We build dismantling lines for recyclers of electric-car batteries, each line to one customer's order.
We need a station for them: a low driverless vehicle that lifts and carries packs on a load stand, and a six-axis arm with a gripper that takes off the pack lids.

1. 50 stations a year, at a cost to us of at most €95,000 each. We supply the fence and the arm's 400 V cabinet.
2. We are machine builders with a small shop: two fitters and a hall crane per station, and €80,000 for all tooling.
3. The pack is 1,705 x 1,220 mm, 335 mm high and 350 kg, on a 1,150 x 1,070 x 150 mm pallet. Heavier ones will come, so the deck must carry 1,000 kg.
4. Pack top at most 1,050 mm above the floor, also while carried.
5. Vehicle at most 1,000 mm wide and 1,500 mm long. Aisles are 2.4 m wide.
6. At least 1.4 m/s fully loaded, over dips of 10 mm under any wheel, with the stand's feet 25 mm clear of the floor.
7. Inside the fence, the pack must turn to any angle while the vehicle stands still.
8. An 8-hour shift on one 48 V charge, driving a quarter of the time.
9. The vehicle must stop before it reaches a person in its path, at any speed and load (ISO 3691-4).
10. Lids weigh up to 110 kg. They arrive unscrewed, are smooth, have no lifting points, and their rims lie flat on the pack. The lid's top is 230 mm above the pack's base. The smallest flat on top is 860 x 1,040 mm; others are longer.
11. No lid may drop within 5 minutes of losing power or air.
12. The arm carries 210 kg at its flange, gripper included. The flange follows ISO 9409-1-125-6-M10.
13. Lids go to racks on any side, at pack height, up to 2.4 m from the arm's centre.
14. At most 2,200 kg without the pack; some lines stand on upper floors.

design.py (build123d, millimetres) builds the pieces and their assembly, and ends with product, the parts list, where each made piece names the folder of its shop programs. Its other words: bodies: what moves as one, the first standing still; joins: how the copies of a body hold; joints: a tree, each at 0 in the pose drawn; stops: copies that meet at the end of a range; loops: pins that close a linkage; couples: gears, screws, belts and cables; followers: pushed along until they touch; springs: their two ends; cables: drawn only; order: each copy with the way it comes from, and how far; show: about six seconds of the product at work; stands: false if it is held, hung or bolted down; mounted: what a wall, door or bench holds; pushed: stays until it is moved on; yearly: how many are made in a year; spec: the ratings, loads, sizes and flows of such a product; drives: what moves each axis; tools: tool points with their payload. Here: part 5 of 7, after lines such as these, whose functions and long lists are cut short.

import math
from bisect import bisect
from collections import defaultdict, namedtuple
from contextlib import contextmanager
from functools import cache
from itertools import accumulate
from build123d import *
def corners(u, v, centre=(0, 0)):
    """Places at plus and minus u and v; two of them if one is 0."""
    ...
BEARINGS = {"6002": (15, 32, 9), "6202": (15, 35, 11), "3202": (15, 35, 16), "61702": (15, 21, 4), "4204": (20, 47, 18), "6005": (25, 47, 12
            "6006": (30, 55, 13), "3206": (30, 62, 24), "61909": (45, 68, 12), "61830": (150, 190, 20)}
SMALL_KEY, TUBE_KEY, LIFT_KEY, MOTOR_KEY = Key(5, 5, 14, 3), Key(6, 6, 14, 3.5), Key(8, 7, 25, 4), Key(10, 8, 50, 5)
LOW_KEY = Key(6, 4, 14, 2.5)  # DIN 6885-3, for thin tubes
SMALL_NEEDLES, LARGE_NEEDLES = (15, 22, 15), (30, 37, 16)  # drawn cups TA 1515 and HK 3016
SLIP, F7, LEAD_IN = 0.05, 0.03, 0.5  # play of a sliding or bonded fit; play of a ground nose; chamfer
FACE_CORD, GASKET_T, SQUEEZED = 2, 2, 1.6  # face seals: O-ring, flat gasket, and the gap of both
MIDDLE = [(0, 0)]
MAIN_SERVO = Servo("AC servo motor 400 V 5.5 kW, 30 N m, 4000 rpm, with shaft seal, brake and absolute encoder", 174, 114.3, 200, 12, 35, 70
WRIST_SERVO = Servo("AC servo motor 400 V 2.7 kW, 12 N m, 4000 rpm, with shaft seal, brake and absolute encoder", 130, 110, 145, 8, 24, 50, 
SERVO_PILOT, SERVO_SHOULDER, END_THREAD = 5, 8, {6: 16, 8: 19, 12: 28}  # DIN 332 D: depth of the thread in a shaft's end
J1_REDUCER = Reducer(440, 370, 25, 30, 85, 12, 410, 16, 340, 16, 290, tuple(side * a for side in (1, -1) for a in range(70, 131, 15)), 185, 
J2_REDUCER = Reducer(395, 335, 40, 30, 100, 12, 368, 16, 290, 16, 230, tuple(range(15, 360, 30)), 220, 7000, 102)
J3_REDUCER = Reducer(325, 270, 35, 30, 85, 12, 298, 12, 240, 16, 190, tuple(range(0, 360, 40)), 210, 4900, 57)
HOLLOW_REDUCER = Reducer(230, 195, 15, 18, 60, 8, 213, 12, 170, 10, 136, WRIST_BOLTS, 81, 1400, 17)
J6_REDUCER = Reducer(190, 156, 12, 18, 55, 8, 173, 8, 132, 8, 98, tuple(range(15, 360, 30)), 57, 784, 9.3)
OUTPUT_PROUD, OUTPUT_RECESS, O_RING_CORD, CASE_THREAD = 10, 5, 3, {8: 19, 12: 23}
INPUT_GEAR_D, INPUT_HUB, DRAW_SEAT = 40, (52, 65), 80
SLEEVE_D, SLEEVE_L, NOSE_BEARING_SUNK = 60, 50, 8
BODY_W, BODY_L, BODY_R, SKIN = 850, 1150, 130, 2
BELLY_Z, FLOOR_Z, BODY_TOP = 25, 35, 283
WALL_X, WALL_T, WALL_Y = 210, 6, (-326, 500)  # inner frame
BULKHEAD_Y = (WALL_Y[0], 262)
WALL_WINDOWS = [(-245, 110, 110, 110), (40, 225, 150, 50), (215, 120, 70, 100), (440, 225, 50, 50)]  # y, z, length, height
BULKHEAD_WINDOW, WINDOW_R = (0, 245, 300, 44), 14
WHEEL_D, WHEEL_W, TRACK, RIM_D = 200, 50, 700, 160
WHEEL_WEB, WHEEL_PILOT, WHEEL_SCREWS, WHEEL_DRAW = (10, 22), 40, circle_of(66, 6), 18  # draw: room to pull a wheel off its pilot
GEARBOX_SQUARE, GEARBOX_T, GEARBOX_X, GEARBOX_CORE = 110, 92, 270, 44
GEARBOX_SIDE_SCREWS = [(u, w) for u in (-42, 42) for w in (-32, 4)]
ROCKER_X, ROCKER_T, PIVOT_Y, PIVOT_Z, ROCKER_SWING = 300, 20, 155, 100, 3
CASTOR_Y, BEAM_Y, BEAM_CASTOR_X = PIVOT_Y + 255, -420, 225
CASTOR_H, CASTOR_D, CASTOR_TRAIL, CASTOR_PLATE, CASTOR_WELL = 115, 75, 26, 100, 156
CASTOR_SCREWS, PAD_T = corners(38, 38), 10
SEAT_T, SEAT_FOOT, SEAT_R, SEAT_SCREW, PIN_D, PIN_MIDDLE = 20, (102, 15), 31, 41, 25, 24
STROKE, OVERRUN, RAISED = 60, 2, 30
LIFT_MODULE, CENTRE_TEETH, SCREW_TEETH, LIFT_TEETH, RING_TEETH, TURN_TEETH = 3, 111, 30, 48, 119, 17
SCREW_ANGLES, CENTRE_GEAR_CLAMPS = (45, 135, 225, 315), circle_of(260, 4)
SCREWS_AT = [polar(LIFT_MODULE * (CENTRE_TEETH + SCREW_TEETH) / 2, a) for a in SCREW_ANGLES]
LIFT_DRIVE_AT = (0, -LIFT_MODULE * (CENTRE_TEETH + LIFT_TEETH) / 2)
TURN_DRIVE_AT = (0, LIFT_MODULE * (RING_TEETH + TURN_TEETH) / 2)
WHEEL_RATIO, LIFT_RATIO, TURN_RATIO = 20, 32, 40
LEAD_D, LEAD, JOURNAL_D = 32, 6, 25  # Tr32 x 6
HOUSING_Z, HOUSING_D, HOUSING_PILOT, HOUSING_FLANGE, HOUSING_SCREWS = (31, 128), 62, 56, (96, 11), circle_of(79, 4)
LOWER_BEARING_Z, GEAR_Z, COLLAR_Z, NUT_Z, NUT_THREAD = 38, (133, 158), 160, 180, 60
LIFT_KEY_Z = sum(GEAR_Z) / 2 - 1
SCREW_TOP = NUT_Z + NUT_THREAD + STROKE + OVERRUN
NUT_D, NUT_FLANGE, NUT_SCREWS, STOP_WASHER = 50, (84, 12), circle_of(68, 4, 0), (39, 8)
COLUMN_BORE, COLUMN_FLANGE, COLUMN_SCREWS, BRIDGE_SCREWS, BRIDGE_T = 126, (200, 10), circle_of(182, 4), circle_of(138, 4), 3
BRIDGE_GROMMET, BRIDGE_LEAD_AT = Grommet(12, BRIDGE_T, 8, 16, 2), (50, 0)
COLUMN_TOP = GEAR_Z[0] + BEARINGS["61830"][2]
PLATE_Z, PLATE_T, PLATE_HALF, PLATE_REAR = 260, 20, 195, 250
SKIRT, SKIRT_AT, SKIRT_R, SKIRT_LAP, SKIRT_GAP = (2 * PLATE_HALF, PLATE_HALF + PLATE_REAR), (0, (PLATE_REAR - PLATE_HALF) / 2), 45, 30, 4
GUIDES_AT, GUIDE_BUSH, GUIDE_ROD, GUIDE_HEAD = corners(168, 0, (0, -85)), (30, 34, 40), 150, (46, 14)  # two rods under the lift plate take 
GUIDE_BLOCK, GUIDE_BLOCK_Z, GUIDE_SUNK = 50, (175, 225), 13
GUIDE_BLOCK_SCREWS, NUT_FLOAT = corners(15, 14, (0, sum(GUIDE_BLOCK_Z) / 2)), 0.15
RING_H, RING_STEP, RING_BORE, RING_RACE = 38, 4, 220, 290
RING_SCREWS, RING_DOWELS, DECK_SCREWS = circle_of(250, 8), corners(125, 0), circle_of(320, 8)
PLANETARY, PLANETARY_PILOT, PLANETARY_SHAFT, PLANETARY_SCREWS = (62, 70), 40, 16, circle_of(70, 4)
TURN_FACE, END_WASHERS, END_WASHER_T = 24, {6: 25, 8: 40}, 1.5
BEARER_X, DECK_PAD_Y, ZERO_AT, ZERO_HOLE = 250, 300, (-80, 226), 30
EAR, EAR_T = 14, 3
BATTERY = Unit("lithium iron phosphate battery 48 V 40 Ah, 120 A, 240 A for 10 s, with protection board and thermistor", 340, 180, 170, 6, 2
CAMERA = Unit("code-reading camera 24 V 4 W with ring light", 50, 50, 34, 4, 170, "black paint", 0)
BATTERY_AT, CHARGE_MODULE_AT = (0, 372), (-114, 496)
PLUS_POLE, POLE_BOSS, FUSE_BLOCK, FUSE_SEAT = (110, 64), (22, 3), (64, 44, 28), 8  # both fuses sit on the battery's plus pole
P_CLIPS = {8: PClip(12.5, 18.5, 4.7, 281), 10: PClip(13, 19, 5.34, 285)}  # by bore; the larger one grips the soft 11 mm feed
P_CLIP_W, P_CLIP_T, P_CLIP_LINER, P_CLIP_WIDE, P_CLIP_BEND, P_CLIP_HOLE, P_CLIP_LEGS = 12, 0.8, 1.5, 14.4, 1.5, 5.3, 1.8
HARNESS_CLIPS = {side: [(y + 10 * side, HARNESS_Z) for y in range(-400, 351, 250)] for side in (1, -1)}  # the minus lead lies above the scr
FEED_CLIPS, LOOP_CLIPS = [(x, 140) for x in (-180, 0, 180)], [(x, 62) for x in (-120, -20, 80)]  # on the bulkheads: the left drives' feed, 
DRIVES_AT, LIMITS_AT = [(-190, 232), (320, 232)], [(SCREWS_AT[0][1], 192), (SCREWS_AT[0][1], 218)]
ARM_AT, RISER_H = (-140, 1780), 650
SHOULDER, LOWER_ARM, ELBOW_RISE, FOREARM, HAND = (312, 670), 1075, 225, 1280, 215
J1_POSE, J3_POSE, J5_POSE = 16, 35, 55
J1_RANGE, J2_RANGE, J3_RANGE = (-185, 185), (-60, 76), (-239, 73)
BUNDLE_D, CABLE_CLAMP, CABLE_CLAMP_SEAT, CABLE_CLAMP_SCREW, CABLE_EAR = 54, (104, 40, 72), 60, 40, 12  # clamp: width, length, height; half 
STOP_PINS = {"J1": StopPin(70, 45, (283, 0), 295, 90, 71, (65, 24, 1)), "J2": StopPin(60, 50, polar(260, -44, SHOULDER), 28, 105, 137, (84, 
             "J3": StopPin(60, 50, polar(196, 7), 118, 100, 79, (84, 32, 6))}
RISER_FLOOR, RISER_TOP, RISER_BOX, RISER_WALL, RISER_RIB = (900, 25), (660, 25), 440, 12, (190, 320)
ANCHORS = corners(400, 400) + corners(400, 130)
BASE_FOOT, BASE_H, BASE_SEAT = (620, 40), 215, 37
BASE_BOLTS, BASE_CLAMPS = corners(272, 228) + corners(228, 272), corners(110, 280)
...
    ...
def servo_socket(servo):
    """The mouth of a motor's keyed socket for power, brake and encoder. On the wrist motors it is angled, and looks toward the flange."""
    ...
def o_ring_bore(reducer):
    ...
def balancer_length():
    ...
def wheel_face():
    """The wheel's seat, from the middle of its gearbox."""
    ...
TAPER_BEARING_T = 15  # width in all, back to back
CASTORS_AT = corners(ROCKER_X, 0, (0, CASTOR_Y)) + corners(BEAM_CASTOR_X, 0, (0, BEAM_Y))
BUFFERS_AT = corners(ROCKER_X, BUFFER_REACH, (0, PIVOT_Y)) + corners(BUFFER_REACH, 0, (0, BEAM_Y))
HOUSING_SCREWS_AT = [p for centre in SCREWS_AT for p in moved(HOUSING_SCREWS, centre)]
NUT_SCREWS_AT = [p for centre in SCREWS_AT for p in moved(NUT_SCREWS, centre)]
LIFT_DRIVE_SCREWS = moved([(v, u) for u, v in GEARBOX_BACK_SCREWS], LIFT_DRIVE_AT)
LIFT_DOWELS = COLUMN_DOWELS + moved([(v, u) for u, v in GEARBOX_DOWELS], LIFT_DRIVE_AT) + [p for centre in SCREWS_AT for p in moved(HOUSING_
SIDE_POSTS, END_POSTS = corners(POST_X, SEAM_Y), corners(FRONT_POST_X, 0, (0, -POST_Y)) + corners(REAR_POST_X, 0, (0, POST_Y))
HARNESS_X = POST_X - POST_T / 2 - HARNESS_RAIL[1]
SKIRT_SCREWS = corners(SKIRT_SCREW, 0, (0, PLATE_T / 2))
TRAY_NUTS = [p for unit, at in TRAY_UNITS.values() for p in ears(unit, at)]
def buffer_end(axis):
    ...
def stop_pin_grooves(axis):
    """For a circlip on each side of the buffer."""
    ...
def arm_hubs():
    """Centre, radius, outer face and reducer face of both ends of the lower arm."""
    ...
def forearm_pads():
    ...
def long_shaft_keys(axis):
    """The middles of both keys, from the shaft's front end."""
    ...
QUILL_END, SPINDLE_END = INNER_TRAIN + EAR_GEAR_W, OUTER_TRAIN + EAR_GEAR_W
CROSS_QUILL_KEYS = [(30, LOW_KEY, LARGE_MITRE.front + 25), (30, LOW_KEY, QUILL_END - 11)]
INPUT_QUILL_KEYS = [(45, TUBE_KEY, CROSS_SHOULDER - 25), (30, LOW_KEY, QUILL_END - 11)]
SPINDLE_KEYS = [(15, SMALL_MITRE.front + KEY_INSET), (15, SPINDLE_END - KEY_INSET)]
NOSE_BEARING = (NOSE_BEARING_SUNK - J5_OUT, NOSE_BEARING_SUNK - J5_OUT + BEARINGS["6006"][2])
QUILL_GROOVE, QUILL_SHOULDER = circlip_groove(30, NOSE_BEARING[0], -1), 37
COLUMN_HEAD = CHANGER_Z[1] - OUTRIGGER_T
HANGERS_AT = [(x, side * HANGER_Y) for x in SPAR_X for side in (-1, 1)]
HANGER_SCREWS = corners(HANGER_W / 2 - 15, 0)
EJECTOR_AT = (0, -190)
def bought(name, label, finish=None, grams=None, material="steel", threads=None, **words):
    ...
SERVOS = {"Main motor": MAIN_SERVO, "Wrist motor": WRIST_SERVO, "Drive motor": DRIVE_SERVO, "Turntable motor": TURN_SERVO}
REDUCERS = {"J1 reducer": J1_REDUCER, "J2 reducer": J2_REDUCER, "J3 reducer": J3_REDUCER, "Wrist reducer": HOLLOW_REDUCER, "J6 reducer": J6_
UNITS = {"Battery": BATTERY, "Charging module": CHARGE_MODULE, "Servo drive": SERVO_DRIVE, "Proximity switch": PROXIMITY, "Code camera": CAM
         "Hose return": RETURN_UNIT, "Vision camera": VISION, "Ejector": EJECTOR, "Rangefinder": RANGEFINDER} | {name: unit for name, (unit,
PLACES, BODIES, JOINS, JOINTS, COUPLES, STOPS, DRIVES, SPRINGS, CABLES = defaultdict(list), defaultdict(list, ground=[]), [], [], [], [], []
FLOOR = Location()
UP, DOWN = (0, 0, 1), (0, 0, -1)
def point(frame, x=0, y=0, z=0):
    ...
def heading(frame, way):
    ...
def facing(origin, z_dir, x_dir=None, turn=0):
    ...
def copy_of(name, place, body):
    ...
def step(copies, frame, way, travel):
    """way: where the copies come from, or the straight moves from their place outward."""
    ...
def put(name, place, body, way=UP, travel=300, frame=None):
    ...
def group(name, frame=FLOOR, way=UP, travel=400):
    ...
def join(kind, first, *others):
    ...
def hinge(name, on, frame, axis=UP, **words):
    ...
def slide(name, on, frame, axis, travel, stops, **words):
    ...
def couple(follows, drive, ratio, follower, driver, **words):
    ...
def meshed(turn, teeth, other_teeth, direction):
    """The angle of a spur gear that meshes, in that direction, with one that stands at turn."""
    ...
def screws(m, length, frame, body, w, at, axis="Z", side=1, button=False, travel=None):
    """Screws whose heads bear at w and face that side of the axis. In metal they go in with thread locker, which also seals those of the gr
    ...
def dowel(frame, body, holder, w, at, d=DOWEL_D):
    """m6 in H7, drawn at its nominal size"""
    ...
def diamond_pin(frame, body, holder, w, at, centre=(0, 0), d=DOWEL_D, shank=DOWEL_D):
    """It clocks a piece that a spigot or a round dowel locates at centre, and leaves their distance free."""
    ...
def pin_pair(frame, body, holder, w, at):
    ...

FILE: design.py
def key(size, frame, d, z, body, shaft, out=None):
    """h9 in a P9 seat, drawn at its nominal size"""
    name = bought(f"{'Low key' if size is LOW_KEY else 'Key'} {size.width}x{size.length}", f"parallel key DIN 6885 A {size.width} x {size.height} x {size.length}", "bright steel", size.width * size.height * size.length / 135)
    way = [(size.height, 0, 0), (0, 0, out)] if out else (1, 0, 0)
    join("press", put(name, frame * facing((d / 2 - size.depth, 0, z), (1, 0, 0), UP), body, way, 60, frame), shaft)


def bearing(number, place, inner_body, outer_body, way=UP, travel=120):
    """Gives the inner and the outer ring. A ring that slides into its seat is held there by retaining compound, unless it must float."""
    bore, outside, width = BEARINGS[number]
    kind = {"3": "double-row angular contact ball bearing", "4": "sealed double-row ball bearing"}.get(number[0], "sealed ball bearing")
    grams = (outside ** 2 - bore ** 2) * width / 240
    rings = [copy_of(bought(f"Bearing {number} {ring}", f"{kind} {number}, {bore} x {outside} x {width}", "ground steel", grams * share, "bearing steel 100Cr6"), place, body)
             for ring, body, share in (("inner", inner_body, 0.35), ("outer", outer_body, 0.65))]
    return step(rings, place, way, travel)


def needles(size, frame, z, way, body, shaft):
    join("press", put(f"Needle bearing {size[0]}", frame * Pos(0, 0, z), body, way, 40), shaft)


def motor(title, place, body, rotor_body, turn=0, travel=120):
    """Stator, rotor, brake and encoder; the rotor turns on a hinge of its own."""
    parts = [copy_of(f"{title} {part}", place * Rot(0, 0, turn * (part == "rotor")), rotor_body if part == "rotor" else body) for part in ("stator", "rotor", "brake", "encoder")]
    hinge(rotor_body, body, place)
    return step(parts, place, DOWN, travel)[:2]


def o_ring(bore, cord, place, body, way):
    put(bought(f"O-ring {bore}x{cord}", f"ORING {bore}x{cord}"), place, body, way, 200)


def pilot_ring(servo, place, body):
    o_ring(math.ceil(servo.pilot), FACE_CORD, place * Pos(0, 0, SQUEEZED / 2), body, UP)


def grommet(size, place, body):
    label = f"rubber grommet for a {size.hole} mm hole, {size.hole} x {size.bore}, {size.panel} mm panel"
    label = label if size.bore else f"blind rubber grommet for a {size.hole} mm hole, {size.panel} mm panel"
    grams = (size.rim * size.hole - size.bore ** 2) * (size.panel + 2 * size.lip) / 850
    return put(bought(f"Grommet {size.hole}", label, "black rubber", grams, "rubber", flexible=True), place, body, travel=60)


def edge_trim(frame, u, v, length, height):
    put(bought(f"Edge trim {length}x{height}", f"grommet strip for a {WALL_T} mm panel, {2 * (length + height)} long", "black rubber", (length + height) / 17, "rubber"), frame * Pos(u, v), "vehicle", travel=30)


def clinch_nuts(frame, sheet, w, at, way=DOWN):
    join("press", sheet, *step([copy_of("Clinch nut", frame * facing((*p, w), way), "vehicle") for p in at], frame, way, 20))


def grease_plug(place, body, length=16):
    """It comes out for a nipple or to let old grease and air out"""
    put(bought(f"Set screw M10x{length}", f"ISO4026 M10x{length}"), place, body, travel=30)


def grease_plugs(frame, body, w, at, axis, side, length=16):
    for p in at:
        grease_plug(frame * facing(spot(axis, *p, w), spot(axis, 0, 0, side)), body, length)


def cable_clamp(place, body, length):
    put("Cable clamp", place, body, travel=100)
    screws(8, length, place, body, CABLE_CLAMP_SEAT, cable_clamp_screws((0, 0)))


def p_clips(d, axis, w, side, at, eye):
    """Clips on that side of a wall of the vehicle; eye: 1 if the cable lies above the screws, -1 if below."""
    way = spot(axis, 0, 0, side)
    for p in at:
        place = facing(spot(axis, *p, w), way, (0, 0, -eye)) * Pos(-P_CLIPS[d].screw, 0)
        step([copy_of(f"P-clip {d}{part}", place, "vehicle") for part in ("", " liner")], FLOOR, way, 40)
    screws(5, 8, FLOOR, "vehicle", w + side * P_CLIP_LEGS, at, axis, side, button=True)


def stop_place(axis, frame):
    size = STOP_PINS[axis]
    return frame * (facing((*size.at, size.face), DOWN) if axis == "J1" else facing(spot("Y", *size.at, size.face), LEFT))


def fit_stop_pin(axis, frame, body, casting):
    join("press", put(f"{axis} stop pin", stop_place(axis, frame), body, travel=120), casting)


def fit_stop_buffer(axis, frame, body):
    pin = stop_place(axis, frame)
    place = pin * Pos(0, 0, buffer_end(axis) - STOP_PINS[axis].buffer[1])
    if axis == "J1":
        join("glue", put("J1 buffer", place, body, travel=60), "J1 stop pin-1")
    else:
        behind, ahead = (pin * Pos(0, 0, low + SLIP) for _, low, _ in stop_pin_grooves(axis))
        put("Circlip 50", behind, body, travel=60)
        step([copy_of(name, place, body) for name in ("Stop buffer", "Buffer bush")], place, UP, 60)
        put("Circlip 50", ahead, body, travel=30)


def keyed_pinion(name, place, body, end, m):
    """On a gearbox's keyed shaft, under a washer and a screw."""
    pinion = put(name, place, body)
    put(f"Large washer M{m}", place * Pos(0, 0, end), body)
    screws(m, 2 * m, place, body, end + END_WASHER_T, MIDDLE, button=True)
    return pinion


def wrist_cap(place, body, way=UP):
    with group(f"{body} cap", place, way, 100):
        put("Wrist cap", place * Pos(0, 0, SQUEEZED), body)
        grease_plugs(place, body, SQUEEZED + CAP_T + 4, CAP_PORTS, "Z", 1, 10)
        put("Cap gasket", place * Pos(0, 0, (SQUEEZED - GASKET_T) / 2), body, DOWN)
    screws(5, 16, place, body, SQUEEZED + CAP_T, CAP_SCREWS, button=True)


def pressure_plates(place, body, travel):
    step([copy_of("Pressure plate", place * Rot(0, 0, turn), body) for turn in (0, 180)], place, UP, travel)


def motor_screws(title, place, body, length):
    size = SERVOS[title]
    screws(size.bolt, length, place, body, -size.flange, servo_bolts(size), side=-1)


def unit(name, place, body, length, travel=150, frame=None):
    box = put(name, place, body, UP, travel, frame)
    screws(UNITS[name].bolt, length, place, body, EAR_T, ears(UNITS[name]))
    return box


def drive(joint, by, rated, peak, speed, **words):
    DRIVES.append({"joint": joint, "by": list(by), "rated": rated, "peak": peak, "speed": speed, "brake": True} | words)


# ---------------------------------------------------------------- the arm
RISER = Pos(*ARM_AT, 0) * Rot(0, 0, -90)
BASE = RISER * Pos(0, 0, RISER_H)
TURRET = BASE * Rot(0, 0, J1_POSE)
ARM = TURRET * Pos(SHOULDER[0], 0, SHOULDER[1])
ELBOW = ARM * Pos(0, 0, LOWER_ARM) * Rot(0, J3_POSE, 0)
FORE = ELBOW * Pos(0, 0, ELBOW_RISE)
WRIST = FORE * Pos(FOREARM, 0, 0)
HEAD = WRIST * Rot(0, J5_POSE, 0)
TOOL = Pos((HEAD * Pos(HAND, 0, 0)).position)
AHEAD, BACK, LEFT, RIGHT = (1, 0, 0), (-1, 0, 0), (0, 1, 0), (0, -1, 0)  # as the arm sees them
J1_MOTOR = TURRET * facing((*J1_MOTOR_AT, J1_MOTOR_Z), DOWN, AHEAD)
J2_MOTOR = ARM * facing((0, J2_MOTOR_Y, 0), LEFT, DOWN)

J3_MOTOR = ELBOW * facing((0, J3_MOTOR_Y, 0), LEFT, DOWN)
SOCKET_PANEL = BASE * facing((SOCKET_FACE, 0, 0), BACK, RIGHT)
GEARCASE = FORE * facing((GEARCASE_X, 0, 0), BACK, RIGHT)
BASE_CLAMP = BASE * Pos(BASE_CLAMP_X, 0, SOCKET_Z - CABLE_CLAMP[2] / 2) * Rot(0, 0, -90)
TURRET_CLAMP = TURRET * facing(spot("Y", *TURRET_CLAMP_AT, -CABLE_EAR), RIGHT, AHEAD)
ELBOW_CLAMP = ELBOW * facing(spot("Y", *ELBOW_CLAMP_AT, CABLE_EAR), LEFT, BACK, -ELBOW_CLAMP_TILT)


def fit_riser():
    low, high = RISER_FLOOR[1], RISER_H - RISER_TOP[1]
    plate = put("Riser floor plate", RISER, "ground")
    walls = [join("weld", put("Riser wall", RISER * Rot(0, 0, a) * facing((RISER_BOX / 2 - RISER_WALL, RISER_WALL / 2, (low + high) / 2), AHEAD, LEFT), "ground", UP, 700, RISER), plate) for a in range(0, 360, 90)]
    for k, wall in enumerate(walls):
        join("weld", wall, walls[k - 1])
        join("weld", put("Riser rib", RISER * Rot(0, 0, 90 * k) * facing((RISER_BOX / 2, RISER_WALL / 2, low), RIGHT, AHEAD), "ground", AHEAD), wall, plate)
    join("weld", put("Riser top plate", RISER * Pos(0, 0, high), "ground"), *walls)
    return [plate, *step([copy_of("Anchor", RISER * Pos(*p), "ground") for p in ANCHORS], RISER, UP, 100)]


def fit_reducer(title, place, case_body, output_body, screw_length, turn=0, input_at=()):
    """A reducer with its O-ring and diamond pin, screwed into its housing. Gives its output, and its input if that has a (place, body).
    Flange sealant closes the output's face against its link"""
    size = REDUCERS[title]
    with group(f"reducer from {case_body} to {output_body}", place, UP, 150):
        parts = [copy_of(f"{title} case", place, case_body), copy_of(f"{title} output", place * Rot(0, 0, turn), output_body)]
        parts += [copy_of(f"{title} input", *input_at)] if input_at else []
        step(parts, place, UP, 100)
        o_ring(o_ring_bore(size), O_RING_CORD, place * Pos(0, 0, -size.spigot / 2), case_body, DOWN)
        diamond_pin(PLACES[f"{title} output"][-1], output_body, parts[1], size.length, *output_dowel(size))
    screws(size.bolt, screw_length, place, case_body, size.flange, case_bolts(size))
    return parts[1:] if input_at else parts[1]


def fit_main_motor(axis, place, body, output, sense, rated, peak, speed):
    """The reducer's input gear is drawn onto the motor's keyed shaft by a screw, and goes in with it."""
    rotor_body, shoulder = f"{axis} rotor", place * Pos(0, 0, SERVO_SHOULDER)
    with group(f"{axis} motor", place, DOWN, 260):
        stator, rotor = motor("Main motor", place, body, rotor_body)
        pilot_ring(MAIN_SERVO, place, body)
        gear = put(f"{axis} reducer input", shoulder, rotor_body, travel=80)
        screws(12, 40, shoulder, rotor_body, DRAW_SEAT, MIDDLE, travel=180)
    motor_screws("Main motor", place, body, 30)
    couple(rotor_body, axis, sense * REDUCERS[f"{axis} reducer"].ratio, gear, output, unit=True)
    drive(axis, (stator, rotor), rated, peak, speed)


def fit_motor_cover(place, body):
    step([copy_of("Cover spacer", place * Rot(0, 180, 0) * Pos(*at), body) for at in COVER_SCREWS], place, DOWN, 60)
    put("Motor cover", place * Rot(0, 180, 0), body)
    screws(6, 50, place, body, -COVER_SEAT, COVER_SCREWS, side=-1)


def fit_main_axes():
    join("press", put("Base", BASE, "ground"), put("J1 seal", BASE * Pos(0, 0, GREASE_FLOOR[1] - J1_SEAL[2]), "ground", travel=80))
    screws(20, 60, BASE, "ground", BASE_SEAT, BASE_BOLTS)
    with group("socket plate", SOCKET_PANEL):
        join("weld", put("Socket plate", SOCKET_PANEL, "ground"), put("Cable shelf", BASE * Pos(0, 0, SOCKET_Z - CABLE_CLAMP[2] / 2 - CABLE_SHELF[2]), "ground", AHEAD))
        cable_clamp(BASE_CLAMP, "ground", 70)
    screws(5, 12, SOCKET_PANEL, "ground", SOCKET_PLATE[2], SOCKET_PLATE_SCREWS)
    for at, name in zip(SOCKETS_AT, ["Arm socket"] * 3 + ["Encoder cell box"]):
        unit(name, SOCKET_PANEL * Pos(*at, SOCKET_PLATE[2]) * Rot(0, 0, 90), "ground", 8)
    put("Earth lug", SOCKET_PANEL * Pos(*EARTH_AT), "ground")
    screws(8, 12, SOCKET_PANEL, "ground", EARTH_LUG[1], [EARTH_AT])
    pad = BASE * Pos(*STOP_AT, STOP_PAD_Z)
    dog, stop_plate = put("Stop dog", pad, "stop dog"), put("Stop plate", pad, "ground")
    screws(12, 30, pad, "ground", STOP_PLATE[2] - STOP_PLATE_SUNK, STOP_SCREWS)
    slide("stop dog", "ground", pad * Pos(0, 0, STOP_PLATE[2] / 2), LEFT, [-DOG_TRAVEL, DOG_TRAVEL], [[dog, stop_plate]] * 2)

    output = fit_reducer("J1 reducer", BASE * Pos(0, 0, BASE_H), "ground", "turret", 50, J1_POSE)
    with group("turret", TURRET):
        turret = put("Turret", TURRET, "turret")
        join("press", put("Guard tube", TURRET, "turret", DOWN), turret)
        o_ring(GUARD_TUBE[2], FACE_CORD, TURRET * Pos(0, 0, CENTRE_FACE - SQUEEZED / 2), "turret", DOWN)
        put("Centre tube", TURRET, "turret", DOWN)
        screws(5, 16, TURRET, "turret", CENTRE_FACE - CENTRE_SEAT, CENTRE_SCREWS, side=-1)
        for axis in ("J1", "J2"):
            fit_stop_pin(axis, TURRET, "turret", turret)
            fit_stop_buffer(axis, TURRET, "turret")
        grease_plugs(TURRET, "turret", TURRET_TOP, J1_PORTS, "Z", 1)
        grease_plug(TURRET * on_rim(J2_VENT).offset(-2).location, "turret")
    screws(16, 55, TURRET, "turret", TURRET_SEAT, output_bolts(J1_REDUCER))
    for w in TURRET_PLUGS:
        grease_plugs(TURRET, "turret", w, [TURRET_PORT], "Y", math.copysign(1, w))
    cable_clamp(TURRET_CLAMP, "turret", 80)
    # The controller ends the ranges. Two to five degrees further the J1 pin's buffer has pushed its dog home, and the buffers of J2 and J3 meet the lower arm's lugs.
    hinge("J1", "ground", TURRET * Pos(0, 0, J1_FACE - 40), moves="turret", range=[end - J1_POSE for end in J1_RANGE])
    fit_main_motor("J1", J1_MOTOR, "turret", output, 1, 3136, 7840, 120)

    output = fit_reducer("J2 reducer", ARM * facing((0, J2_FACE, 0), LEFT, AHEAD), "turret", "lower arm", 50)
    arm = put("Lower arm", ARM, "lower arm", LEFT)
    screws(16, 55, ARM, "lower arm", J2_OUT + ARM_WEB, output_bolts(J2_REDUCER), "Y")
    for (x, z), y, size in zip(ARM_WINDOWS, ARM_GROMMET_Y, ARM_GROMMETS):
        join("press", grommet(size, ARM * facing((x, y, z), RIGHT), "lower arm"), arm)
        grease_plugs(ARM, "lower arm", round(row_at(LOWER_ARM_ROWS, z)[4] - 1), [(x, z)], "Y", 1, 10)
    join("press", grommet(OUTLET_GROMMET, ARM * facing((OUTLET_X, *OUTLET_AT), AHEAD), "lower arm"), arm)
    for centre, _, _, face in arm_hubs():
        grease_plugs(ARM, "lower arm", face + ARM_WEB + 1, [centre], "Y", 1)
    hinge("J2", "turret", ARM * Pos(0, J2_FACE, 0), LEFT, moves="lower arm", range=list(J2_RANGE))
    fit_main_motor("J2", J2_MOTOR, "turret", output, 1, 5280, 14600, 105)  # at full reach 210 kg ask 10400 N m, of which the balancer takes 5500
    fit_motor_cover(J2_MOTOR, "turret")

    strut = TURRET * Pos(BALANCER_AT[0], BALANCER_Y, BALANCER_AT[1])
    barrel, rod = step([copy_of("Balancer barrel", strut, "balancer"), copy_of("Balancer rod", strut, "balancer rod")], strut, UP, 400)
    join("press", put("Balancer pin", strut * facing((0, -EYE_W / 2 - 0.5, 0), LEFT), "turret", travel=130), turret)
    join("press", put("Balancer pin", strut * facing((balancer_length(), EYE_W / 2 + 0.5, 0), RIGHT), "lower arm", travel=130), arm)
    for body, back, length in (("turret", facing((0, -BALANCER_Y - TAIL_HALF, 0), RIGHT), 180), ("lower arm", facing((balancer_length(), EYE_W / 2 + 0.5 + PIN_GRIP, 0), LEFT), 25)):
        put("Pin washer", strut * back, body, travel=60)
        screws(10, length, strut * back, body, PIN_WASHER[1], MIDDLE)
    hinge("balancer", "turret", strut, LEFT)
    slide("balancer rod", "balancer", strut * Pos(400, 0, 0), AHEAD, [-5, 245], [[rod, barrel]] * 2)
    loop = {"between": ["balancer rod", "lower arm"], "at": point(strut, balancer_length()), "axis": heading(strut, LEFT)}

    with group("elbow", ELBOW, RIGHT):
        elbow = put("Elbow", ELBOW, "forearm")
        grease_plugs(ELBOW, "forearm", -2, GREASE_PORTS, "Y", -1)
        grease_plugs(ELBOW, "forearm", ELBOW_ROOM[4][1] + 1, ELBOW_CLAMPS, "X", -1)
        for rim in GEARCASE_PORTS:
            grease_plug(ELBOW * on_rim(rim).offset(-1).location, "forearm")
        fit_stop_pin("J3", ELBOW, "forearm", elbow)
        cable_clamp(ELBOW_CLAMP, "forearm", 80)
        output = fit_reducer("J3 reducer", ELBOW * facing((0, J3_FACE, 0), LEFT, AHEAD), "forearm", "lower arm", 50, -J3_POSE)
        fit_stop_buffer("J3", ELBOW, "forearm")  # the reducer's flange passes the bare pin only
    screws(16, 55, ARM, "lower arm", J3_OUT + ARM_WEB, output_bolts(J3_REDUCER, (0, LOWER_ARM)), "Y")
    hinge("J3", "lower arm", ELBOW * Pos(0, J3_FACE, 0), LEFT, moves="forearm", range=[end - J3_POSE for end in J3_RANGE])
    fit_main_motor("J3", J3_MOTOR, "forearm", output, -1, 4900, 12250, 110)  # with the forearm level 210 kg ask 4100 N m
    fit_motor_cover(J3_MOTOR, "forearm")
    return elbow, loop


def wrist_angles(mitre):
    """The angles at which the gears of one wrist train mesh: cross shaft, idler and the gear on the J5 axis."""
    cross = 180 / mitre.teeth
    idler = meshed(cross, EAR_TEETH, EAR_TEETH, 0)
    return cross, idler, meshed(idler, EAR_TEETH, EAR_TEETH, 0)


def fit_forearm(elbow):
    """The forearm, J4 and the three shafts with their motors. Gives the mitres at the shafts' ends."""
    along = lambda x: FORE * facing((x, 0, 0), BACK, RIGHT)
    forearm = put("Forearm", FORE, "forearm", AHEAD)  # on flange sealant
    for at in FOREARM_SCREWS:
        put("Flange washer", FORE * facing(spot("X", *at, ELBOW_NOSE + FOREARM_FLANGE), AHEAD), "forearm", [(10, 0, 0), spot("X", *at, 0)], frame=FORE)
    for side in (1, -1):
        screws(12, 40, FORE, "forearm", ELBOW_NOSE + FOREARM_FLANGE + FLANGE_WASHER[2], [at for at in FOREARM_SCREWS if at[0] * side > 0], "X")
    join("press", put("Shaft seal", FORE * facing((SEAL_WALL[1] - J4_SEAL[2], 0, 0), AHEAD), "forearm", travel=80), forearm)
    for side in (1, -1):
        grease_plugs(FORE, "forearm", side * 113, [(J4_PORT_X, 0)], "Y", side)
    nose = FORE * facing((J4_FACE, 0, 0), AHEAD, LEFT)
    output, sleeve = fit_reducer("Wrist reducer", nose, "forearm", "wrist", 35, input_at=(nose * Rot(0, 0, 180), "J4 shaft"))
    hinge("J4", "forearm", nose, moves="wrist", range=[-360, 360])
    nose_inner, nose_outer = bearing("6006", along(FOREARM + J4_OUT - NOSE_BEARING_SUNK), "J5 shaft", "wrist", DOWN)
    join("glue", nose_outer, output)
    wheels, shafts, mitres = {}, {}, {}
    for axis, size in LONG_SHAFTS.items():
        body, frame, (front_key, rear_key) = f"{axis} shaft", along(size.front), long_shaft_keys(axis)
        with group(body, frame, UP, 1400):
            shafts[axis] = shaft = put(body, frame, body)
            if axis == "J4":
                key(size.keys[0], frame, size.d, front_key, body, shaft)
                shaft = join("press", put("J4 stub", frame, body, travel=80), shaft)
                needles(LARGE_NEEDLES, frame, size.front - size.rear - LARGE_NEEDLES[2], UP, body, shaft)
                inner, outer = bearing("61909", along(GEARCASE_BEARING_X), body, "forearm")
                join("press", shaft, inner)  # its nose slides in the reducer's keyed sleeve as the forearm warms
                join("glue", outer, elbow)
                put("J4 spacer", along(GEARCASE_BEARING_X - BEARINGS["61909"][2]), body, travel=60)
            elif axis == "J5":
                needles(SMALL_NEEDLES, frame, 0, DOWN, body, shaft)
            else:  # a bearing at mid-length keeps the J6 shaft from whirling; two thrust bearings shut it in on the J5 shaft, and its ball bearings float
                join("glue", bearing("61702", frame * Pos(0, 0, size.nose - BEARINGS["61702"][2]), body, "J5 shaft", DOWN, size.nose + 20)[0], shaft)
                put("Thrust bearing", along(WHEEL_X["J5"]), body, travel=60)
            key(size.keys[1], frame, size.d, rear_key, body, shaft)
            wheels[axis] = join("press", put(f"{axis} gear", along(WHEEL_X[axis] + WRIST_FACE), body, travel=80), shaft)
            if axis == "J6":
                put("Bearing spacer", along(WHEEL_X[axis]), body, travel=40)
                join("press", bearing("6002", along(WHEEL_X[axis] - BEARING_SPACER[2]), body, "forearm")[0], shaft)
        if axis == "J6":
            put("Thrust bearing", along(FOREARM + CROSS_X - SMALL_MITRE.back), body, DOWN, 60)
        if axis != "J4":  # each mitre is pushed home against a bearing, which sets its mesh and takes its thrust
            key(size.keys[0], frame, size.d, front_key, body, shaft, -80)
            mitres[axis] = join("glue", put("Large mitre" if axis == "J5" else "Small mitre", along(FOREARM + CROSS_X), body, DOWN, 100), shaft)
        hinge(body, "wrist" if axis == "J5" else "forearm", along({"J4": GEARCASE_BEARING_X - 6, "J5": FOREARM + J4_OUT - 14, "J6": GEARCASE_X - 4}[axis]))
    couple("J4 shaft", "J4", HOLLOW_REDUCER.ratio, sleeve, output, unit=True)
    join("press", nose_inner, shafts["J5"])
    pin_pair(GEARCASE, "forearm", elbow, 0, MOTOR_PLATE_DOWELS)
    put("Motor plate", GEARCASE, "forearm", travel=100)  # on flange sealant
    screws(10, 35, GEARCASE, "forearm", MOTOR_PLATE_T, MOTOR_PLATE_SCREWS)
    for (axis, angle), rating in zip(MOTOR_ANGLES.items(), ((1360, 3400, 140), (1360, 3400, 140), (735, 1840, 220))):
        place, body = wrist_motor(angle), f"{axis} rotor"
        turn = angle - 180 - meshed(0, WHEEL_TEETH, PINION_TEETH, angle)
        with group(f"{axis} motor", GEARCASE, UP, 200):
            stator, rotor = motor("Wrist motor", place, "forearm", body, turn)
            pilot_ring(WRIST_SERVO, place, "forearm")
            pinion = put(f"{axis} pinion", place * Rot(0, 0, turn), body, travel=80)
            put("Set screw M6x10", place * Rot(0, 0, turn) * facing(((SLIP - PINION_HUB) / 2, 0, PINION_SCREW_Z), (-1, 0, 0)), body, travel=30)
        motor_screws("Wrist motor", place, "forearm", 30)
        couple(body, f"{axis} shaft", WHEEL_TEETH / PINION_TEETH, pinion, wheels[axis])
        drive(axis, (stator, rotor), *rating, **({} if axis == "J4" else {"with": f"J{int(axis[1]) - 1}"}))
    for angle in MOTOR_ANGLES.values():
        put("Hybrid plug", wrist_motor(angle) * Pos(servo_socket(WRIST_SERVO)), "forearm", [(0, 0, 15), (-80, 140, 0)])
    put("Motor hood", GEARCASE, "forearm")
    grommet(HOOD_GROMMET, GEARCASE * Pos(0, 0, HOOD_L + HOOD_T), "forearm")
    for angle in HOOD_ANGLES:
        screws(5, 10, GEARCASE * Rot(0, 0, angle), "forearm", HOOD_OUTSIDE, [(0, MOTOR_PLATE_T / 2)], "X", button=True)
    holder = GEARCASE * Rot(0, 0, HOSE_HOLDER_ANGLE) * Pos(HOOD_OUTSIDE, 0)
    put("Hose holder", holder, "forearm", (1, 0, 0), 60)
    screws(6, 20, holder, "forearm", HOSE_HOLDER_FOOT, HOSE_HOLDER_SCREWS, "X")
    unit("Hose return", FORE * Pos(RETURN_X, 0, FOREARM_PAD_Z), "forearm", 16)
    saddle = FORE * facing((SADDLE_X - SADDLE_T / 2, 0, 0), AHEAD, LEFT)
    put("Hose saddle", saddle, "forearm", (0, 1, 0), 200)
    screws(8, 30, FORE, "forearm", FOREARM_PAD_Z + 16, forearm_pads()[1])
    return mitres


def wrist_motor(angle):
    """Its socket stands in the open gap toward the next motor."""
    return GEARCASE * Rot(0, 0, angle) * facing((MOTOR_RADIUS, 0, MOTOR_PLATE_T), DOWN, (-1, 0, 0))


def fit_quill(name, frame, body, keys):
    """A quill with its needle bearings, its ball bearing and circlip if it has them, and its spur gear."""
    with group(body, frame, UP, 200):
        shaft = put(name, frame, body)
        needles(SMALL_NEEDLES, frame, LARGE_MITRE.front, DOWN, body, shaft)
        needles(SMALL_NEEDLES, frame, QUILL_END - SMALL_NEEDLES[2], UP, body, shaft)
        if name == "Cross quill":
            inner, outer = bearing("3206", frame * Pos(0, 0, CROSS_BEARING[0]), body, "wrist")
            join("press", inner, shaft)
            join("glue", outer, "Wrist housing-1")
            put("Quill spacer", frame * Pos(0, 0, CROSS_BEARING[1]), body, travel=60)
        for d, size, z in keys:
            key(size, frame, d, z, body, shaft)
    if name == "Cross quill":
        put("Bore circlip", frame * Pos(0, 0, CROSS_BEARING[1]), "wrist", travel=80)
    hinge(body, "wrist", frame * Pos(0, 0, CROSS_SHOULDER - 12))
    return shaft, join("press", put("Quill gear", frame, body, travel=60), shaft)


def fit_idler(pivot, pin, body, turn, face, way):
    frame = pivot * Rot(0, 0, turn) * facing((0, 0, face), (0, 0, way), (1, 0, 0))
    with group(body, pivot, UP, 60):
        inner, outer = bearing("6202", frame * Pos(0, 0, EAR_GEAR_W - BEARINGS["6202"][2] - 2), "wrist", body, DOWN, 60)
        gear = join("glue", put("Idler gear", frame, body, DOWN, 60), outer)
    join("press", inner, pin)
    hinge(body, "wrist", pivot * Pos(0, 0, face + way * EAR_GEAR_W / 2))
    return gear


def fit_spindle(frame, body, mitre_way):
    with group(body, frame, UP, 220):
        shaft = put("Cross spindle", frame, body)
        key(SMALL_KEY, frame, *SPINDLE_KEYS[1], body, shaft)
        gear = join("press", put("Spindle gear", frame, body, travel=60), shaft)
    put("Thrust bearing", frame * Pos(0, 0, SMALL_MITRE.back), body, mitre_way, 100, WRIST)
    key(SMALL_KEY, frame, *SPINDLE_KEYS[0], body, shaft, -25)
    mitre = join("glue", put("Small mitre", frame, body, mitre_way, 100, WRIST), shaft)
    hinge(body, "wrist", frame * Pos(0, 0, CROSS_SHOULDER - 12))
    return gear, mitre


def fit_wrist(mitres):
    across = lambda x, turn: WRIST * facing((x, 0, 0), RIGHT, AHEAD, turn)
    (cross_5, idler_5, last_5), (cross_6, idler_6, last_6) = wrist_angles(LARGE_MITRE), wrist_angles(SMALL_MITRE)
    j5 = WRIST * facing((0, J5_FACE, 0), LEFT, AHEAD)
    with group("wrist", WRIST, AHEAD):
        housing = put("Wrist housing", WRIST, "wrist")
        pressure_plates(WRIST * facing((J4_OUT + WRIST_WEB, 0, 0), AHEAD, LEFT), "wrist", 450)
        cross_quill, first_gear_5 = fit_quill("Cross quill", across(CROSS_X, cross_5), "J5 cross shaft", CROSS_QUILL_KEYS)
        mitre_5 = join("glue", put("Large mitre", across(CROSS_X, cross_5), "J5 cross shaft", [(0, 48, 0), (110, 0, 0), (0, 200, 0)], frame=WRIST), cross_quill)
        pivot = across(-EAR_STEP, 0)
        pin = join("press", put("Idler pin", pivot, "wrist", travel=100), housing)
        idlers = [fit_idler(pivot, pin, "J5 idler", idler_5, INNER_TRAIN, 1)]
        first_gear_6, mitre_6 = fit_spindle(across(CROSS_X, cross_6), "J6 cross shaft", [(0, 30, 0), (100, 0, 0), (0, 200, 0)])
    screws(10, 40, WRIST, "wrist", J4_OUT + WRIST_WEB + PRESSURE_PLATE[1], output_bolts(HOLLOW_REDUCER), "X", travel=170)  # before the J5 reducer stands in the driver's way
    wrist_cap(WRIST * facing((ROOT_FRONT, 0, 0), AHEAD, LEFT), "wrist", [(0, 0, 60), (250, 0, 0)])
    output, sleeve = fit_reducer("Wrist reducer", j5, "wrist", "head", 35, J5_POSE, (j5 * Rot(0, 0, -last_5), "J5 quill"))
    inner, outer = bearing("6006", across(0, 0) * Pos(0, 0, NOSE_BEARING[0]), "J5 quill", "head", DOWN)
    join("glue", outer, output)
    quill_5, last_gear_5 = fit_quill("Input quill", across(0, last_5), "J5 quill", INPUT_QUILL_KEYS)
    join("press", quill_5, inner)  # pressed home, with a sleeve behind the inner ring
    put("Circlip 30", across(0, 0) * Pos(0, 0, QUILL_GROOVE[1] + SLIP), "J5 quill", DOWN, 40)
    join("glue", quill_5, sleeve)
    put("Bearing spacer", pivot * Pos(0, 0, QUILL_END - 2), "wrist", travel=40)
    idlers.append(fit_idler(pivot, pin, "J6 idler", idler_6, SPINDLE_END, -1))
    last_gear_6, head_mitre = fit_spindle(across(0, last_6), "J6 spindle", LEFT)
    cover = across(0, 0) * Pos(0, 0, -EAR_FACE)
    pin_pair(cover, "wrist", housing, 0, EAR_DOWELS)
    put("Ear cover", cover, "wrist")  # on flange sealant
    screws(8, 25, cover, "wrist", EAR_COVER_T, EAR_SCREWS)
    grease_plugs(cover, "wrist", EAR_COVER_T, EAR_PORTS, "Z", 1, 10)

    j6 = HEAD * facing((J6_FACE, 0, 0), AHEAD, LEFT)
    pinion = HEAD * facing((0, 0, 0), AHEAD, RIGHT, 180 / SMALL_MITRE.teeth - last_6 - J5_POSE)
    with group("head", HEAD, LEFT):
        head = put("Wrist head", HEAD, "head")
        pressure_plates(HEAD * facing((0, J5_OUT + WRIST_WEB, 0), LEFT, AHEAD), "head", 200)
        for side in (1, -1):
            grease_plugs(HEAD, "head", side * 96, [(J6_PORT_X, 0)], "Y", side)
        inner, outer = bearing("3202", pinion * Pos(0, 0, HEAD_BEARING_X), "J6 input", "head")
        flange, shaft = fit_reducer("J6 reducer", j6, "head", "gripper", 35, J1_POSE, (pinion, "J6 input"))
        join("glue", outer, head)
        join("press", inner, shaft)
        put("Bearing spacer", pinion * Pos(0, 0, SMALL_MITRE.back), "J6 input", [(-30, 0, 0), (0, 200, 0)], frame=HEAD)
        key(SMALL_KEY, pinion, *SPINDLE_KEYS[0], "J6 input", shaft, -25)
        input_mitre = join("glue", put("Small mitre", pinion, "J6 input", [(-25, 0, 0), (0, 200, 0)], frame=HEAD), shaft)
    screws(10, 40, HEAD, "head", J5_OUT + WRIST_WEB + PRESSURE_PLATE[1], output_bolts(HOLLOW_REDUCER), "Y")
    wrist_cap(HEAD * facing((0, HEAD_SIDE, 0), LEFT, AHEAD), "head")
    hinge("J5", "wrist", j5, moves="head", range=[-125 - J5_POSE, 125 - J5_POSE])
    hinge("J6", "head", j6, moves="gripper", range=[-360 - J1_POSE, 360 - J1_POSE])
    hinge("J6 input", "head", pinion * Pos(0, 0, HEAD_BEARING_X + 5))
    # The wrist is coupled: the controller adds J4's angle to the J5 and J6 trains, and J5's angle to the J6 train.
    couple("J5 quill", "J5", HOLLOW_REDUCER.ratio, sleeve, output, unit=True)
    couple("J5 idler", "J5 quill", -1, idlers[0], last_gear_5)
    couple("J5 cross shaft", "J5 idler", -1, first_gear_5, idlers[0])
    couple("J5 shaft", "J5 cross shaft", -1, mitres["J5"], mitre_5)
    couple("J6 input", "J6", J6_REDUCER.ratio, shaft, flange, unit=True)
    couple("J6 spindle", "J6 input", -1, head_mitre, input_mitre)
    couple("J6 idler", "J6 spindle", -1, idlers[1], last_gear_6)
    couple("J6 cross shaft", "J6 idler", -1, first_gear_6, idlers[1])
    couple("J6 shaft", "J6 cross shaft", -1, mitres["J6"], mitre_6)
    face = TOOL * facing((0, 0, FLANGE_T), DOWN, (1, 0, 0))
    tool_flange = put("Tool flange", face, "gripper")
    screws(8, 25, face, "gripper", FLANGE_T - 9, output_bolts(J6_REDUCER))  # class 12.9, as on all reducers: by friction the twelve hold 2100 N m
    diamond_pin(face, "gripper", tool_flange, FLANGE_T, *TOOL_DOWEL, d=10, shank=10)


# ---------------------------------------------------------------- the gripper
EJECTOR_PLACE = TOOL * facing((*EJECTOR_AT, TOOL_PLATE_Z - TOOL_PLATE[2] - EJECTOR_DROP), DOWN, (1, 0, 0))


def fit_cup(number, at):
    place, body = TOOL * Pos(*at, RAIL_Z), f"cup {number}"
    sleeve = put("Plunger sleeve", place, "gripper", DOWN, 120)
    put("Plunger nut", place * Pos(0, 0, HOLDER_H / 2), "gripper", travel=60)
    with group(body, place, DOWN, 250):
        rod = put("Plunger rod", place, body)
        spring = put("Plunger spring", place * Pos(0, 0, SPRING_TOP - PLUNGER_SPRING[2]), body, travel=400)
        put("Suction cup", place * Pos(0, 0, CUP_TOP), body, DOWN, 60)
    cap = put("Plunger cap", place * Rot(0, 0, -math.copysign(90, at[1])), body, travel=60)
    slide(body, "gripper", place, UP, [0, PLUNGER_TRAVEL], [[cap, sleeve], [rod, sleeve]])
    SPRINGS.append({"copy": spring, "from": [body, point(place, z=SPRING_TOP - PLUNGER_SPRING[2])], "to": ["gripper", point(place, z=SPRING_TOP)]})

def fit_gripper():
    under = TOOL_PLATE_Z - TOOL_PLATE[2]
    on_spar = lambda x, y: TOOL * facing((x, y, SPAR_Z), (0, -1, 0), (1, 0, 0))
    put("Changer master", TOOL, "gripper", DOWN)
    screws(10, 30, TOOL, "gripper", -20, TOOL_SCREWS, side=-1, travel=120)
    with group("gripper", TOOL, DOWN, 60):
        with group("tube frame"):
            spars = step([copy_of("Spar", on_spar(x, 0), "gripper") for x in SPAR_X], TOOL, UP, 100)
            for side in (-1, 1):
                with group(f"rail {side + 2}", TOOL, (0, side, 0), 200):
                    rail = put("Rail", TOOL * facing((0, side * RAIL_Y, RAIL_Z), (1, 0, 0)), "gripper")
                    for x in sorted(SPAR_X + CUP_X):
                        if x in SPAR_X:
                            place = on_spar(x, side * RAIL_Y)
                            join("clamp", put("Cross clamp", place, "gripper", (1, 0, 0), RAIL_X[1] - x + 60), rail, spars[SPAR_X.index(x)])
                            screws(8, 50, place, "gripper", HOLDER_H / 2, [(0, RAIL_Z - SPAR_Z - RAIL_D / 2 - CLAMP_LUG)])
                            screws(8, 55, place, "gripper", CROSS_W / 2, [(SPAR_D / 2 + CLAMP_LUG, 0)], "X")
                        else:
                            place = TOOL * facing((x, side * RAIL_Y, RAIL_Z), (side, 0, 0), DOWN)
                            join("clamp", put("Cup holder", place, "gripper", (1, 0, 0), RAIL_X[1] - x + 60, TOOL), rail)
                            screws(8, 50, place, "gripper", HOLDER_H / 2, [(-RAIL_D / 2 - CLAMP_LUG, 0)], "X")
                    for x in RAIL_X:
                        join("press", put("Tube plug", TOOL * facing((x, side * RAIL_Y, RAIL_Z), (x, 0, 0)), "gripper", travel=40), rail)
            for x, y in HANGERS_AT:
                with group(f"hanger {HANGERS_AT.index((x, y)) + 1}", TOOL, (0, math.copysign(1, y), 0), 80):
                    join("clamp", put("Tube hanger", on_spar(x, y), "gripper"), spars[SPAR_X.index(x)])
                    screws(8, 60, on_spar(x, y), "gripper", HANGER_W / 2, [(-SPAR_D / 2 - CLAMP_LUG, 0)], "X")
        for number, at in enumerate(CUPS_AT, 1):
            fit_cup(number, at)
        put("Tool plate", TOOL * Pos(0, 0, under), "gripper")
        step([copy_of("Ejector post", TOOL * Pos(*p, under), "gripper") for p in ears(EJECTOR, EJECTOR_AT)], TOOL, DOWN, 300)
        screws(8, 30, TOOL, "gripper", TOOL_PLATE_Z, [p for at in HANGERS_AT for p in moved(HANGER_SCREWS, at)] + ears(EJECTOR, EJECTOR_AT))
        unit("Ejector", EJECTOR_PLACE, "gripper", 16)
        frame = TOOL * facing((0, -RAIL_Y - CUP_OUT - PLUNGER_D / 2 - 12, RAIL_Z), (0, -1, 0), (1, 0, 0))
        put("Sensor frame", frame, "gripper")
        screws(5, 12, frame, "gripper", SENSOR_FRAME[2], corners(0, 22, (CUP_X[0], 0)))
        unit("Rangefinder", frame * Pos(*RANGEFINDER_AT, SENSOR_FRAME[2]), "gripper", 8)
        with group("tool column"):
            put("Tool column", TOOL, "gripper")
            put("Outrigger", TOOL * Pos(0, 0, COLUMN_HEAD), "gripper")
            put("Changer plate", TOOL, "gripper")
            screws(10, 40, TOOL, "gripper", COLUMN_HEAD - 15, TOOL_SCREWS, side=-1, travel=180)
        screws(10, 30, TOOL, "gripper", under, COLUMN_FOOT_SCREWS, side=-1)
        unit("Vision camera", TOOL * Pos(VISION_X, 0, CHANGER_Z[1]), "gripper", 12)


# ---------------------------------------------------------------- the vehicle
LIFTED = Pos(0, 0, RAISED)
NEAR_FACE = facing((0, -BODY_L / 2, 0), (0, -1, 0), (1, 0, 0))
FAR_FACE = Rot(0, 0, 180) * NEAR_FACE
SIDES = {"left": -1, "right": 1}
FUSE_PLACE = Pos(*BATTERY_AT, FLOOR_Z) * Pos(*PLUS_POLE, BATTERY.height + POLE_BOSS[1])


def fit_chassis():
    belly = put("Belly plate", FLOOR, "vehicle")
    walls = [join("weld", put("Frame wall", facing((x, 0, 0), (1, 0, 0), (0, 1, 0)), "vehicle", frame=FLOOR), belly) for x in (-WALL_X - WALL_T, WALL_X)]
    for y in BULKHEAD_Y:
        join("weld", put("Bulkhead", facing((0, y + WALL_T, 0), (0, -1, 0), (1, 0, 0)), "vehicle", frame=FLOOR), belly, *walls)
    posts = [join("weld", put("Post", Pos(*at) * Rot(0, 0, 90 * (at in SIDE_POSTS)), "vehicle"), belly) for at in SIDE_POSTS + END_POSTS]
    join("weld", put("Harness rail", facing((HARNESS_X, 0, 0), (1, 0, 0), (0, 1, 0)), "vehicle", DOWN, 100), *posts[2:4])
    for eye, at in HARNESS_CLIPS.items():
        p_clips(8, "X", HARNESS_X, -1, at, eye)
    p_clips(10, "Y", BULKHEAD_Y[0], -1, FEED_CLIPS, 1)
    p_clips(8, "Y", BULKHEAD_Y[1], -1, LOOP_CLIPS, -1)
    for name, windows in (("Frame wall", WALL_WINDOWS[1:]), ("Bulkhead", [BULKHEAD_WINDOW])):
        for place in PLACES[name]:
            for opening in windows:
                edge_trim(place, *opening)
    step([copy_of("Buffer", Pos(*at, FLOOR_Z), "vehicle") for at in BUFFERS_AT], FLOOR, UP, 300)


def fit_castor(at, body):
    number, place = CASTORS_AT.index(at) + 1, Pos(*at, CASTOR_H)
    axle = place * Pos(0, CASTOR_TRAIL, CASTOR_D / 2 - CASTOR_H)
    wheels = [copy_of("Castor wheel", axle * facing((0, 0, 0), (side, 0, 0)), f"castor wheels {number}") for side in (-1, 1)]
    step([copy_of("Castor plate", place, body), copy_of("Castor fork", place, f"castor {number}"), *wheels], FLOOR, DOWN, 100)
    screws(8, 16, place, body, -6, CASTOR_SCREWS, side=-1, travel=130)
    hinge(f"castor {number}", body, place * Pos(0, 0, -14))
    hinge(f"castor wheels {number}", f"castor {number}", axle, (1, 0, 0))


def fit_pivot(frame, body, rocker):
    """A pin through a rocker, and a bearing in its seat on each end; frame's z is the pivot and its y points up."""
    pin = join("press", put("Pivot pin", frame, body, travel=80), rocker)
    for turn in (0, 180):
        end = frame * Rot(0, turn, 0) * Pos(0, 0, PIN_MIDDLE / 2)
        inner, outer = bearing("4204", end, body, "vehicle", travel=50)
        join("press", inner, pin)
        join("glue", outer, put("Pivot seat", end, "vehicle", travel=50))
    hinge(body, "vehicle", frame, range=[-ROCKER_SWING, ROCKER_SWING])


def fit_side_rocker(name, side):
    body, wheel, rotor_body = f"{name} rocker", f"{name} wheel", f"{name} rotor"
    pivot = facing((side * ROCKER_X, PIVOT_Y, PIVOT_Z), (1, 0, 0), (0, 1, 0))
    box = facing((side * GEARBOX_X, 0, WHEEL_D / 2), (side, 0, 0), (0, 0, side))
    flange = box * facing((0, GEARBOX_SQUARE / 2, 0), (0, -1, 0), (0, 0, -side))
    pad = Pos(side * GEARBOX_X, 0, PIVOT_Z + GEARBOX_SQUARE / 2) * Rot(0, 0, 90 - 90 * side)
    hub = box * Pos(0, 0, wheel_face() - WHEEL_WEB[0])
    with group(body):
        rocker = put("Side rocker", pivot * Pos(0, 0, -ROCKER_T / 2), body)
        join("weld", rocker, put("Gearbox pad", pad, body, DOWN), put("Castor pad", Pos(side * ROCKER_X, CASTOR_Y, CASTOR_H), body, DOWN))
        fit_pivot(pivot, body, rocker)
        fit_castor((side * ROCKER_X, CASTOR_Y), body)
        _, output, coupling = step([copy_of("Wheel gearbox case", box, body), copy_of("Wheel gearbox output", box, wheel), copy_of("Wheel gearbox input", flange, rotor_body)], FLOOR, DOWN, 200)
        screws(8, 20, pad, body, PAD_T, [(w, u) for u, w in GEARBOX_SIDE_SCREWS])
        stator, rotor = motor("Drive motor", flange, body, rotor_body)
        motor_screws("Drive motor", flange, body, 20)
        join("clamp", coupling, rotor)
        with group(wheel, hub, UP, 100):
            join("glue", put("Wheel hub", hub, wheel), put("Tyre", hub, wheel, travel=80))
        screws(8, 25, hub, wheel, WHEEL_WEB[1], WHEEL_SCREWS)
    hinge(wheel, body, Pos(side * GEARBOX_X, 0, WHEEL_D / 2), (1, 0, 0))
    couple(rotor_body, wheel, side * WHEEL_RATIO, coupling, output, unit=True)
    drive(wheel, (stator, rotor), 43, 120, 900)


def fit_end_beam():
    pivot = facing((0, BEAM_Y, PIVOT_Z), (0, -1, 0), (1, 0, 0))
    with group("end beam"):
        rocker = put("End beam", pivot * Pos(0, 0, -ROCKER_T / 2), "end beam")
        for at in CASTORS_AT[2:]:
            join("weld", put("Castor pad", Pos(*at, CASTOR_H), "end beam", DOWN), rocker)
        fit_pivot(pivot, "end beam", rocker)
        for at in CASTORS_AT[2:]:
            fit_castor(at, "end beam")


def fit_lift():
    dowel(FLOOR, "vehicle", "Belly plate-1", FLOOR_Z, LIFT_DOWELS)
    column = put("Camera column", FLOOR, "vehicle")
    screws(8, 20, FLOOR, "vehicle", FLOOR_Z + COLUMN_FLANGE[1], COLUMN_SCREWS)
    inner, outer = bearing("61830", Pos(0, 0, GEAR_Z[0]), "vehicle", "centre gear", travel=200)
    join("glue", inner, column)
    with group("cameras"):
        bridge = put("Camera bridge", Pos(0, 0, COLUMN_TOP), "vehicle")
        clinch_nuts(FLOOR, bridge, COLUMN_TOP, ears(CAMERA))
        clinch_nuts(FLOOR, bridge, COLUMN_TOP + BRIDGE_T, ears(CAMERA, upright=True), UP)
        grommet(BRIDGE_GROMMET, Pos(*BRIDGE_LEAD_AT, COLUMN_TOP + BRIDGE_T), "vehicle")
        unit("Code camera", Pos(0, 0, COLUMN_TOP + BRIDGE_T), "vehicle", 10)
        unit("Code camera", facing((0, 0, COLUMN_TOP), DOWN, (0, 1, 0)), "vehicle", 10)
    screws(5, 10, FLOOR, "vehicle", COLUMN_TOP + BRIDGE_T, BRIDGE_SCREWS)

    turn = meshed(0, CENTRE_TEETH, LIFT_TEETH, -90)
    box = Pos(*LIFT_DRIVE_AT, FLOOR_Z + GEARBOX_T / 2)
    flange = box * facing((GEARBOX_SQUARE / 2, 0, 0), (-1, 0, 0), (0, -1, 0))
    with group("lift drive"):
        _, output, coupling = step([copy_of("Lift gearbox case", box * Rot(0, 0, -90), "vehicle"), copy_of("Lift gearbox output", box * Rot(0, 0, turn), "lift pinion"), copy_of("Lift gearbox input", flange, "lift rotor")], FLOOR, UP, 100)
        stator, rotor = motor("Drive motor", flange, "vehicle", "lift rotor")
        motor_screws("Drive motor", flange, "vehicle", 20)
        join("clamp", coupling, rotor)
        pinion = keyed_pinion("Lift pinion", Pos(*LIFT_DRIVE_AT) * Rot(0, 0, turn), "lift pinion", GEAR_Z[1], 8)
    screws(8, 20, FLOOR, "vehicle", BELLY_Z, LIFT_DRIVE_SCREWS, side=-1, button=True, travel=20)
    housings = step([copy_of("Screw housing", Pos(*at), "vehicle") for at in SCREWS_AT], FLOOR, UP, 300)
    screws(8, 20, FLOOR, "vehicle", FLOOR_Z + HOUSING_FLANGE[1], HOUSING_SCREWS_AT)
    centre = join("glue", put("Centre gear", FLOOR, "centre gear"), outer)
    hinge("centre gear", "vehicle", Pos(0, 0, GEAR_Z[0] + 10))
    hinge("lift pinion", "vehicle", box)

    for number, (at, angle, housing) in enumerate(zip(SCREWS_AT, SCREW_ANGLES, housings), 1):
        body, frame = f"lift screw {number}", Pos(*at) * Rot(0, 0, meshed(0, CENTRE_TEETH, SCREW_TEETH, angle))
        lower = bearing("6005", frame * Pos(0, 0, LOWER_BEARING_Z), body, "vehicle", DOWN, 30)
        thrust = frame * Pos(0, 0, HOUSING_Z[1] - TAPER_BEARING_T)
        upper = step([copy_of("Taper bearing inner ring", thrust, body), copy_of("Taper bearing outer ring", thrust, "vehicle")], FLOOR, UP, 200)
        put("Shim", frame * Pos(0, 0, HOUSING_Z[1]), body)
        with group(body):
            screw = put("Lift screw", frame, body)
            key(LIFT_KEY, frame, JOURNAL_D, LIFT_KEY_Z, body, screw)
            gear = put("Screw gear", frame, body, DOWN, 150)
        put("Circlip", frame * Pos(0, 0, LOWER_BEARING_Z - 1.25), body, DOWN, 25)
        join("press", screw, lower[0], upper[0])  # the keyed gear is shut in between collar and shim
        join("glue", housing, lower[1], upper[1])
        for switch_at in LIMITS_AT if number == 1 else ():
            unit("Proximity switch", limit_place(switch_at), "vehicle", 8, frame=FLOOR)
        nut = put("Lift nut", LIFTED * Pos(*at), "lift")
        washer = put("Stop washer", frame * Pos(0, 0, SCREW_TOP), body)
        screws(8, 20, frame, body, SCREW_TOP + STOP_WASHER[1], MIDDLE, button=True)
        hinge(body, "vehicle", Pos(*at, HOUSING_Z[1] - 8))
        couple(body, "lift", -360 / LEAD, screw, nut)
        if number == 1:
            slide("lift", "vehicle", Pos(*at, NUT_Z + RAISED + NUT_THREAD / 2), UP, [-RAISED - OVERRUN, STROKE - RAISED + OVERRUN], [[nut, screw], [nut, washer]])
            couple("centre gear", body, -SCREW_TEETH / CENTRE_TEETH, centre, gear)
    couple("lift pinion", "centre gear", -CENTRE_TEETH / LIFT_TEETH, pinion, centre)
    couple("lift rotor", "lift pinion", LIFT_RATIO, coupling, output, unit=True)
    drive("lift", (stator, rotor), 15000, 28000, 15)
    for side, at in zip(SIDES.values(), GUIDES_AT):
        frame = Pos(*at) * Rot(0, 0, -90 * side)
        with group(f"lift guide {side + 2}", FLOOR, [(-5 * side, 15, 0), (0, 0, 250)]):
            join("press", put("Guide block", frame, "vehicle"), put("Bush 30", frame * Pos(0, 0, GUIDE_BLOCK_Z[1] - GUIDE_BUSH[2]), "vehicle", travel=60))
        screws(8, 20, frame, "vehicle", WALL_X + WALL_T - abs(at[0]), GUIDE_BLOCK_SCREWS, "Y")
        put("Guide rod", LIFTED * Pos(*at, PLATE_Z), "lift")


def fit_turntable():
    plate_frame = LIFTED * Pos(0, 0, PLATE_Z)
    box = plate_frame * Pos(*TURN_DRIVE_AT)
    turned_box, flange = box * Rot(0, 0, meshed(0, RING_TEETH, TURN_TEETH, 90)), box * Pos(0, 0, -PLANETARY[1]) * Rot(0, 0, -90)
    with group("lift plate"):
        plate = put("Lift plate", plate_frame, "lift")
        _, output, coupling = step([copy_of("Planetary case", box, "lift"), copy_of("Planetary output", turned_box, "turntable pinion"), copy_of("Planetary input", flange, "turntable rotor")], FLOOR, DOWN, 100)
        screws(6, 25, box, "lift", PLATE_T - 7, PLANETARY_SCREWS)
        stator, rotor = motor("Turntable motor", flange, "lift", "turntable rotor")
        motor_screws("Turntable motor", flange, "lift", 16)
        join("clamp", coupling, rotor)
        pinion = keyed_pinion("Turntable pinion", turned_box * Pos(0, 0, PLATE_T + RING_STEP), "turntable pinion", TURN_FACE, 6)
        pin_pair(plate_frame, "lift", plate, PLATE_T, RING_DOWELS)
        unit("Proximity switch", plate_frame * Pos(*ZERO_AT, PLATE_T) * Rot(0, 0, 180), "lift", 12)
        for turn in (0, 180):
            half = plate_frame * Pos(*SKIRT_AT) * Rot(0, 0, turn)
            put("Lift skirt", half, "lift", (0, -1, 0))
            screws(4, 10, half, "lift", -SKIRT[1] / 2 - SKIN, SKIRT_SCREWS, "Y", -1, button=True)
            for side in SIDES.values():
                screws(4, 10, half, "lift", side * (PLATE_HALF + SKIN), SKIRT_SCREWS[:1], "X", side, button=True)
    screws(6, 30, plate_frame, "lift", PLATE_T, NUT_SCREWS_AT)
    screws(12, 30, plate_frame, "lift", PLATE_T - GUIDE_SUNK, GUIDES_AT)  # tightened once the rods have found their bushes
    ring_frame = plate_frame * Pos(0, 0, PLATE_T)
    _, ring = step([copy_of("Slewing inner ring", ring_frame, "lift"), copy_of("Slewing outer ring", ring_frame, "turntable")], FLOOR, UP, 100)
    screws(8, 40, ring_frame, "lift", RING_H - 15, RING_SCREWS)
    hinge("turntable", "lift", ring_frame * Pos(0, 0, RING_H / 2))
    hinge("turntable pinion", "lift", box)
    couple("turntable pinion", "turntable", -RING_TEETH / TURN_TEETH, pinion, ring)
    couple("turntable rotor", "turntable pinion", TURN_RATIO, coupling, output, unit=True)
    drive("turntable", (stator, rotor), 300, 600, 60)


def drive_place(side, at):
    return facing((side * (WALL_X + WALL_T), *at), (side, 0, 0), (0, -1, 0))
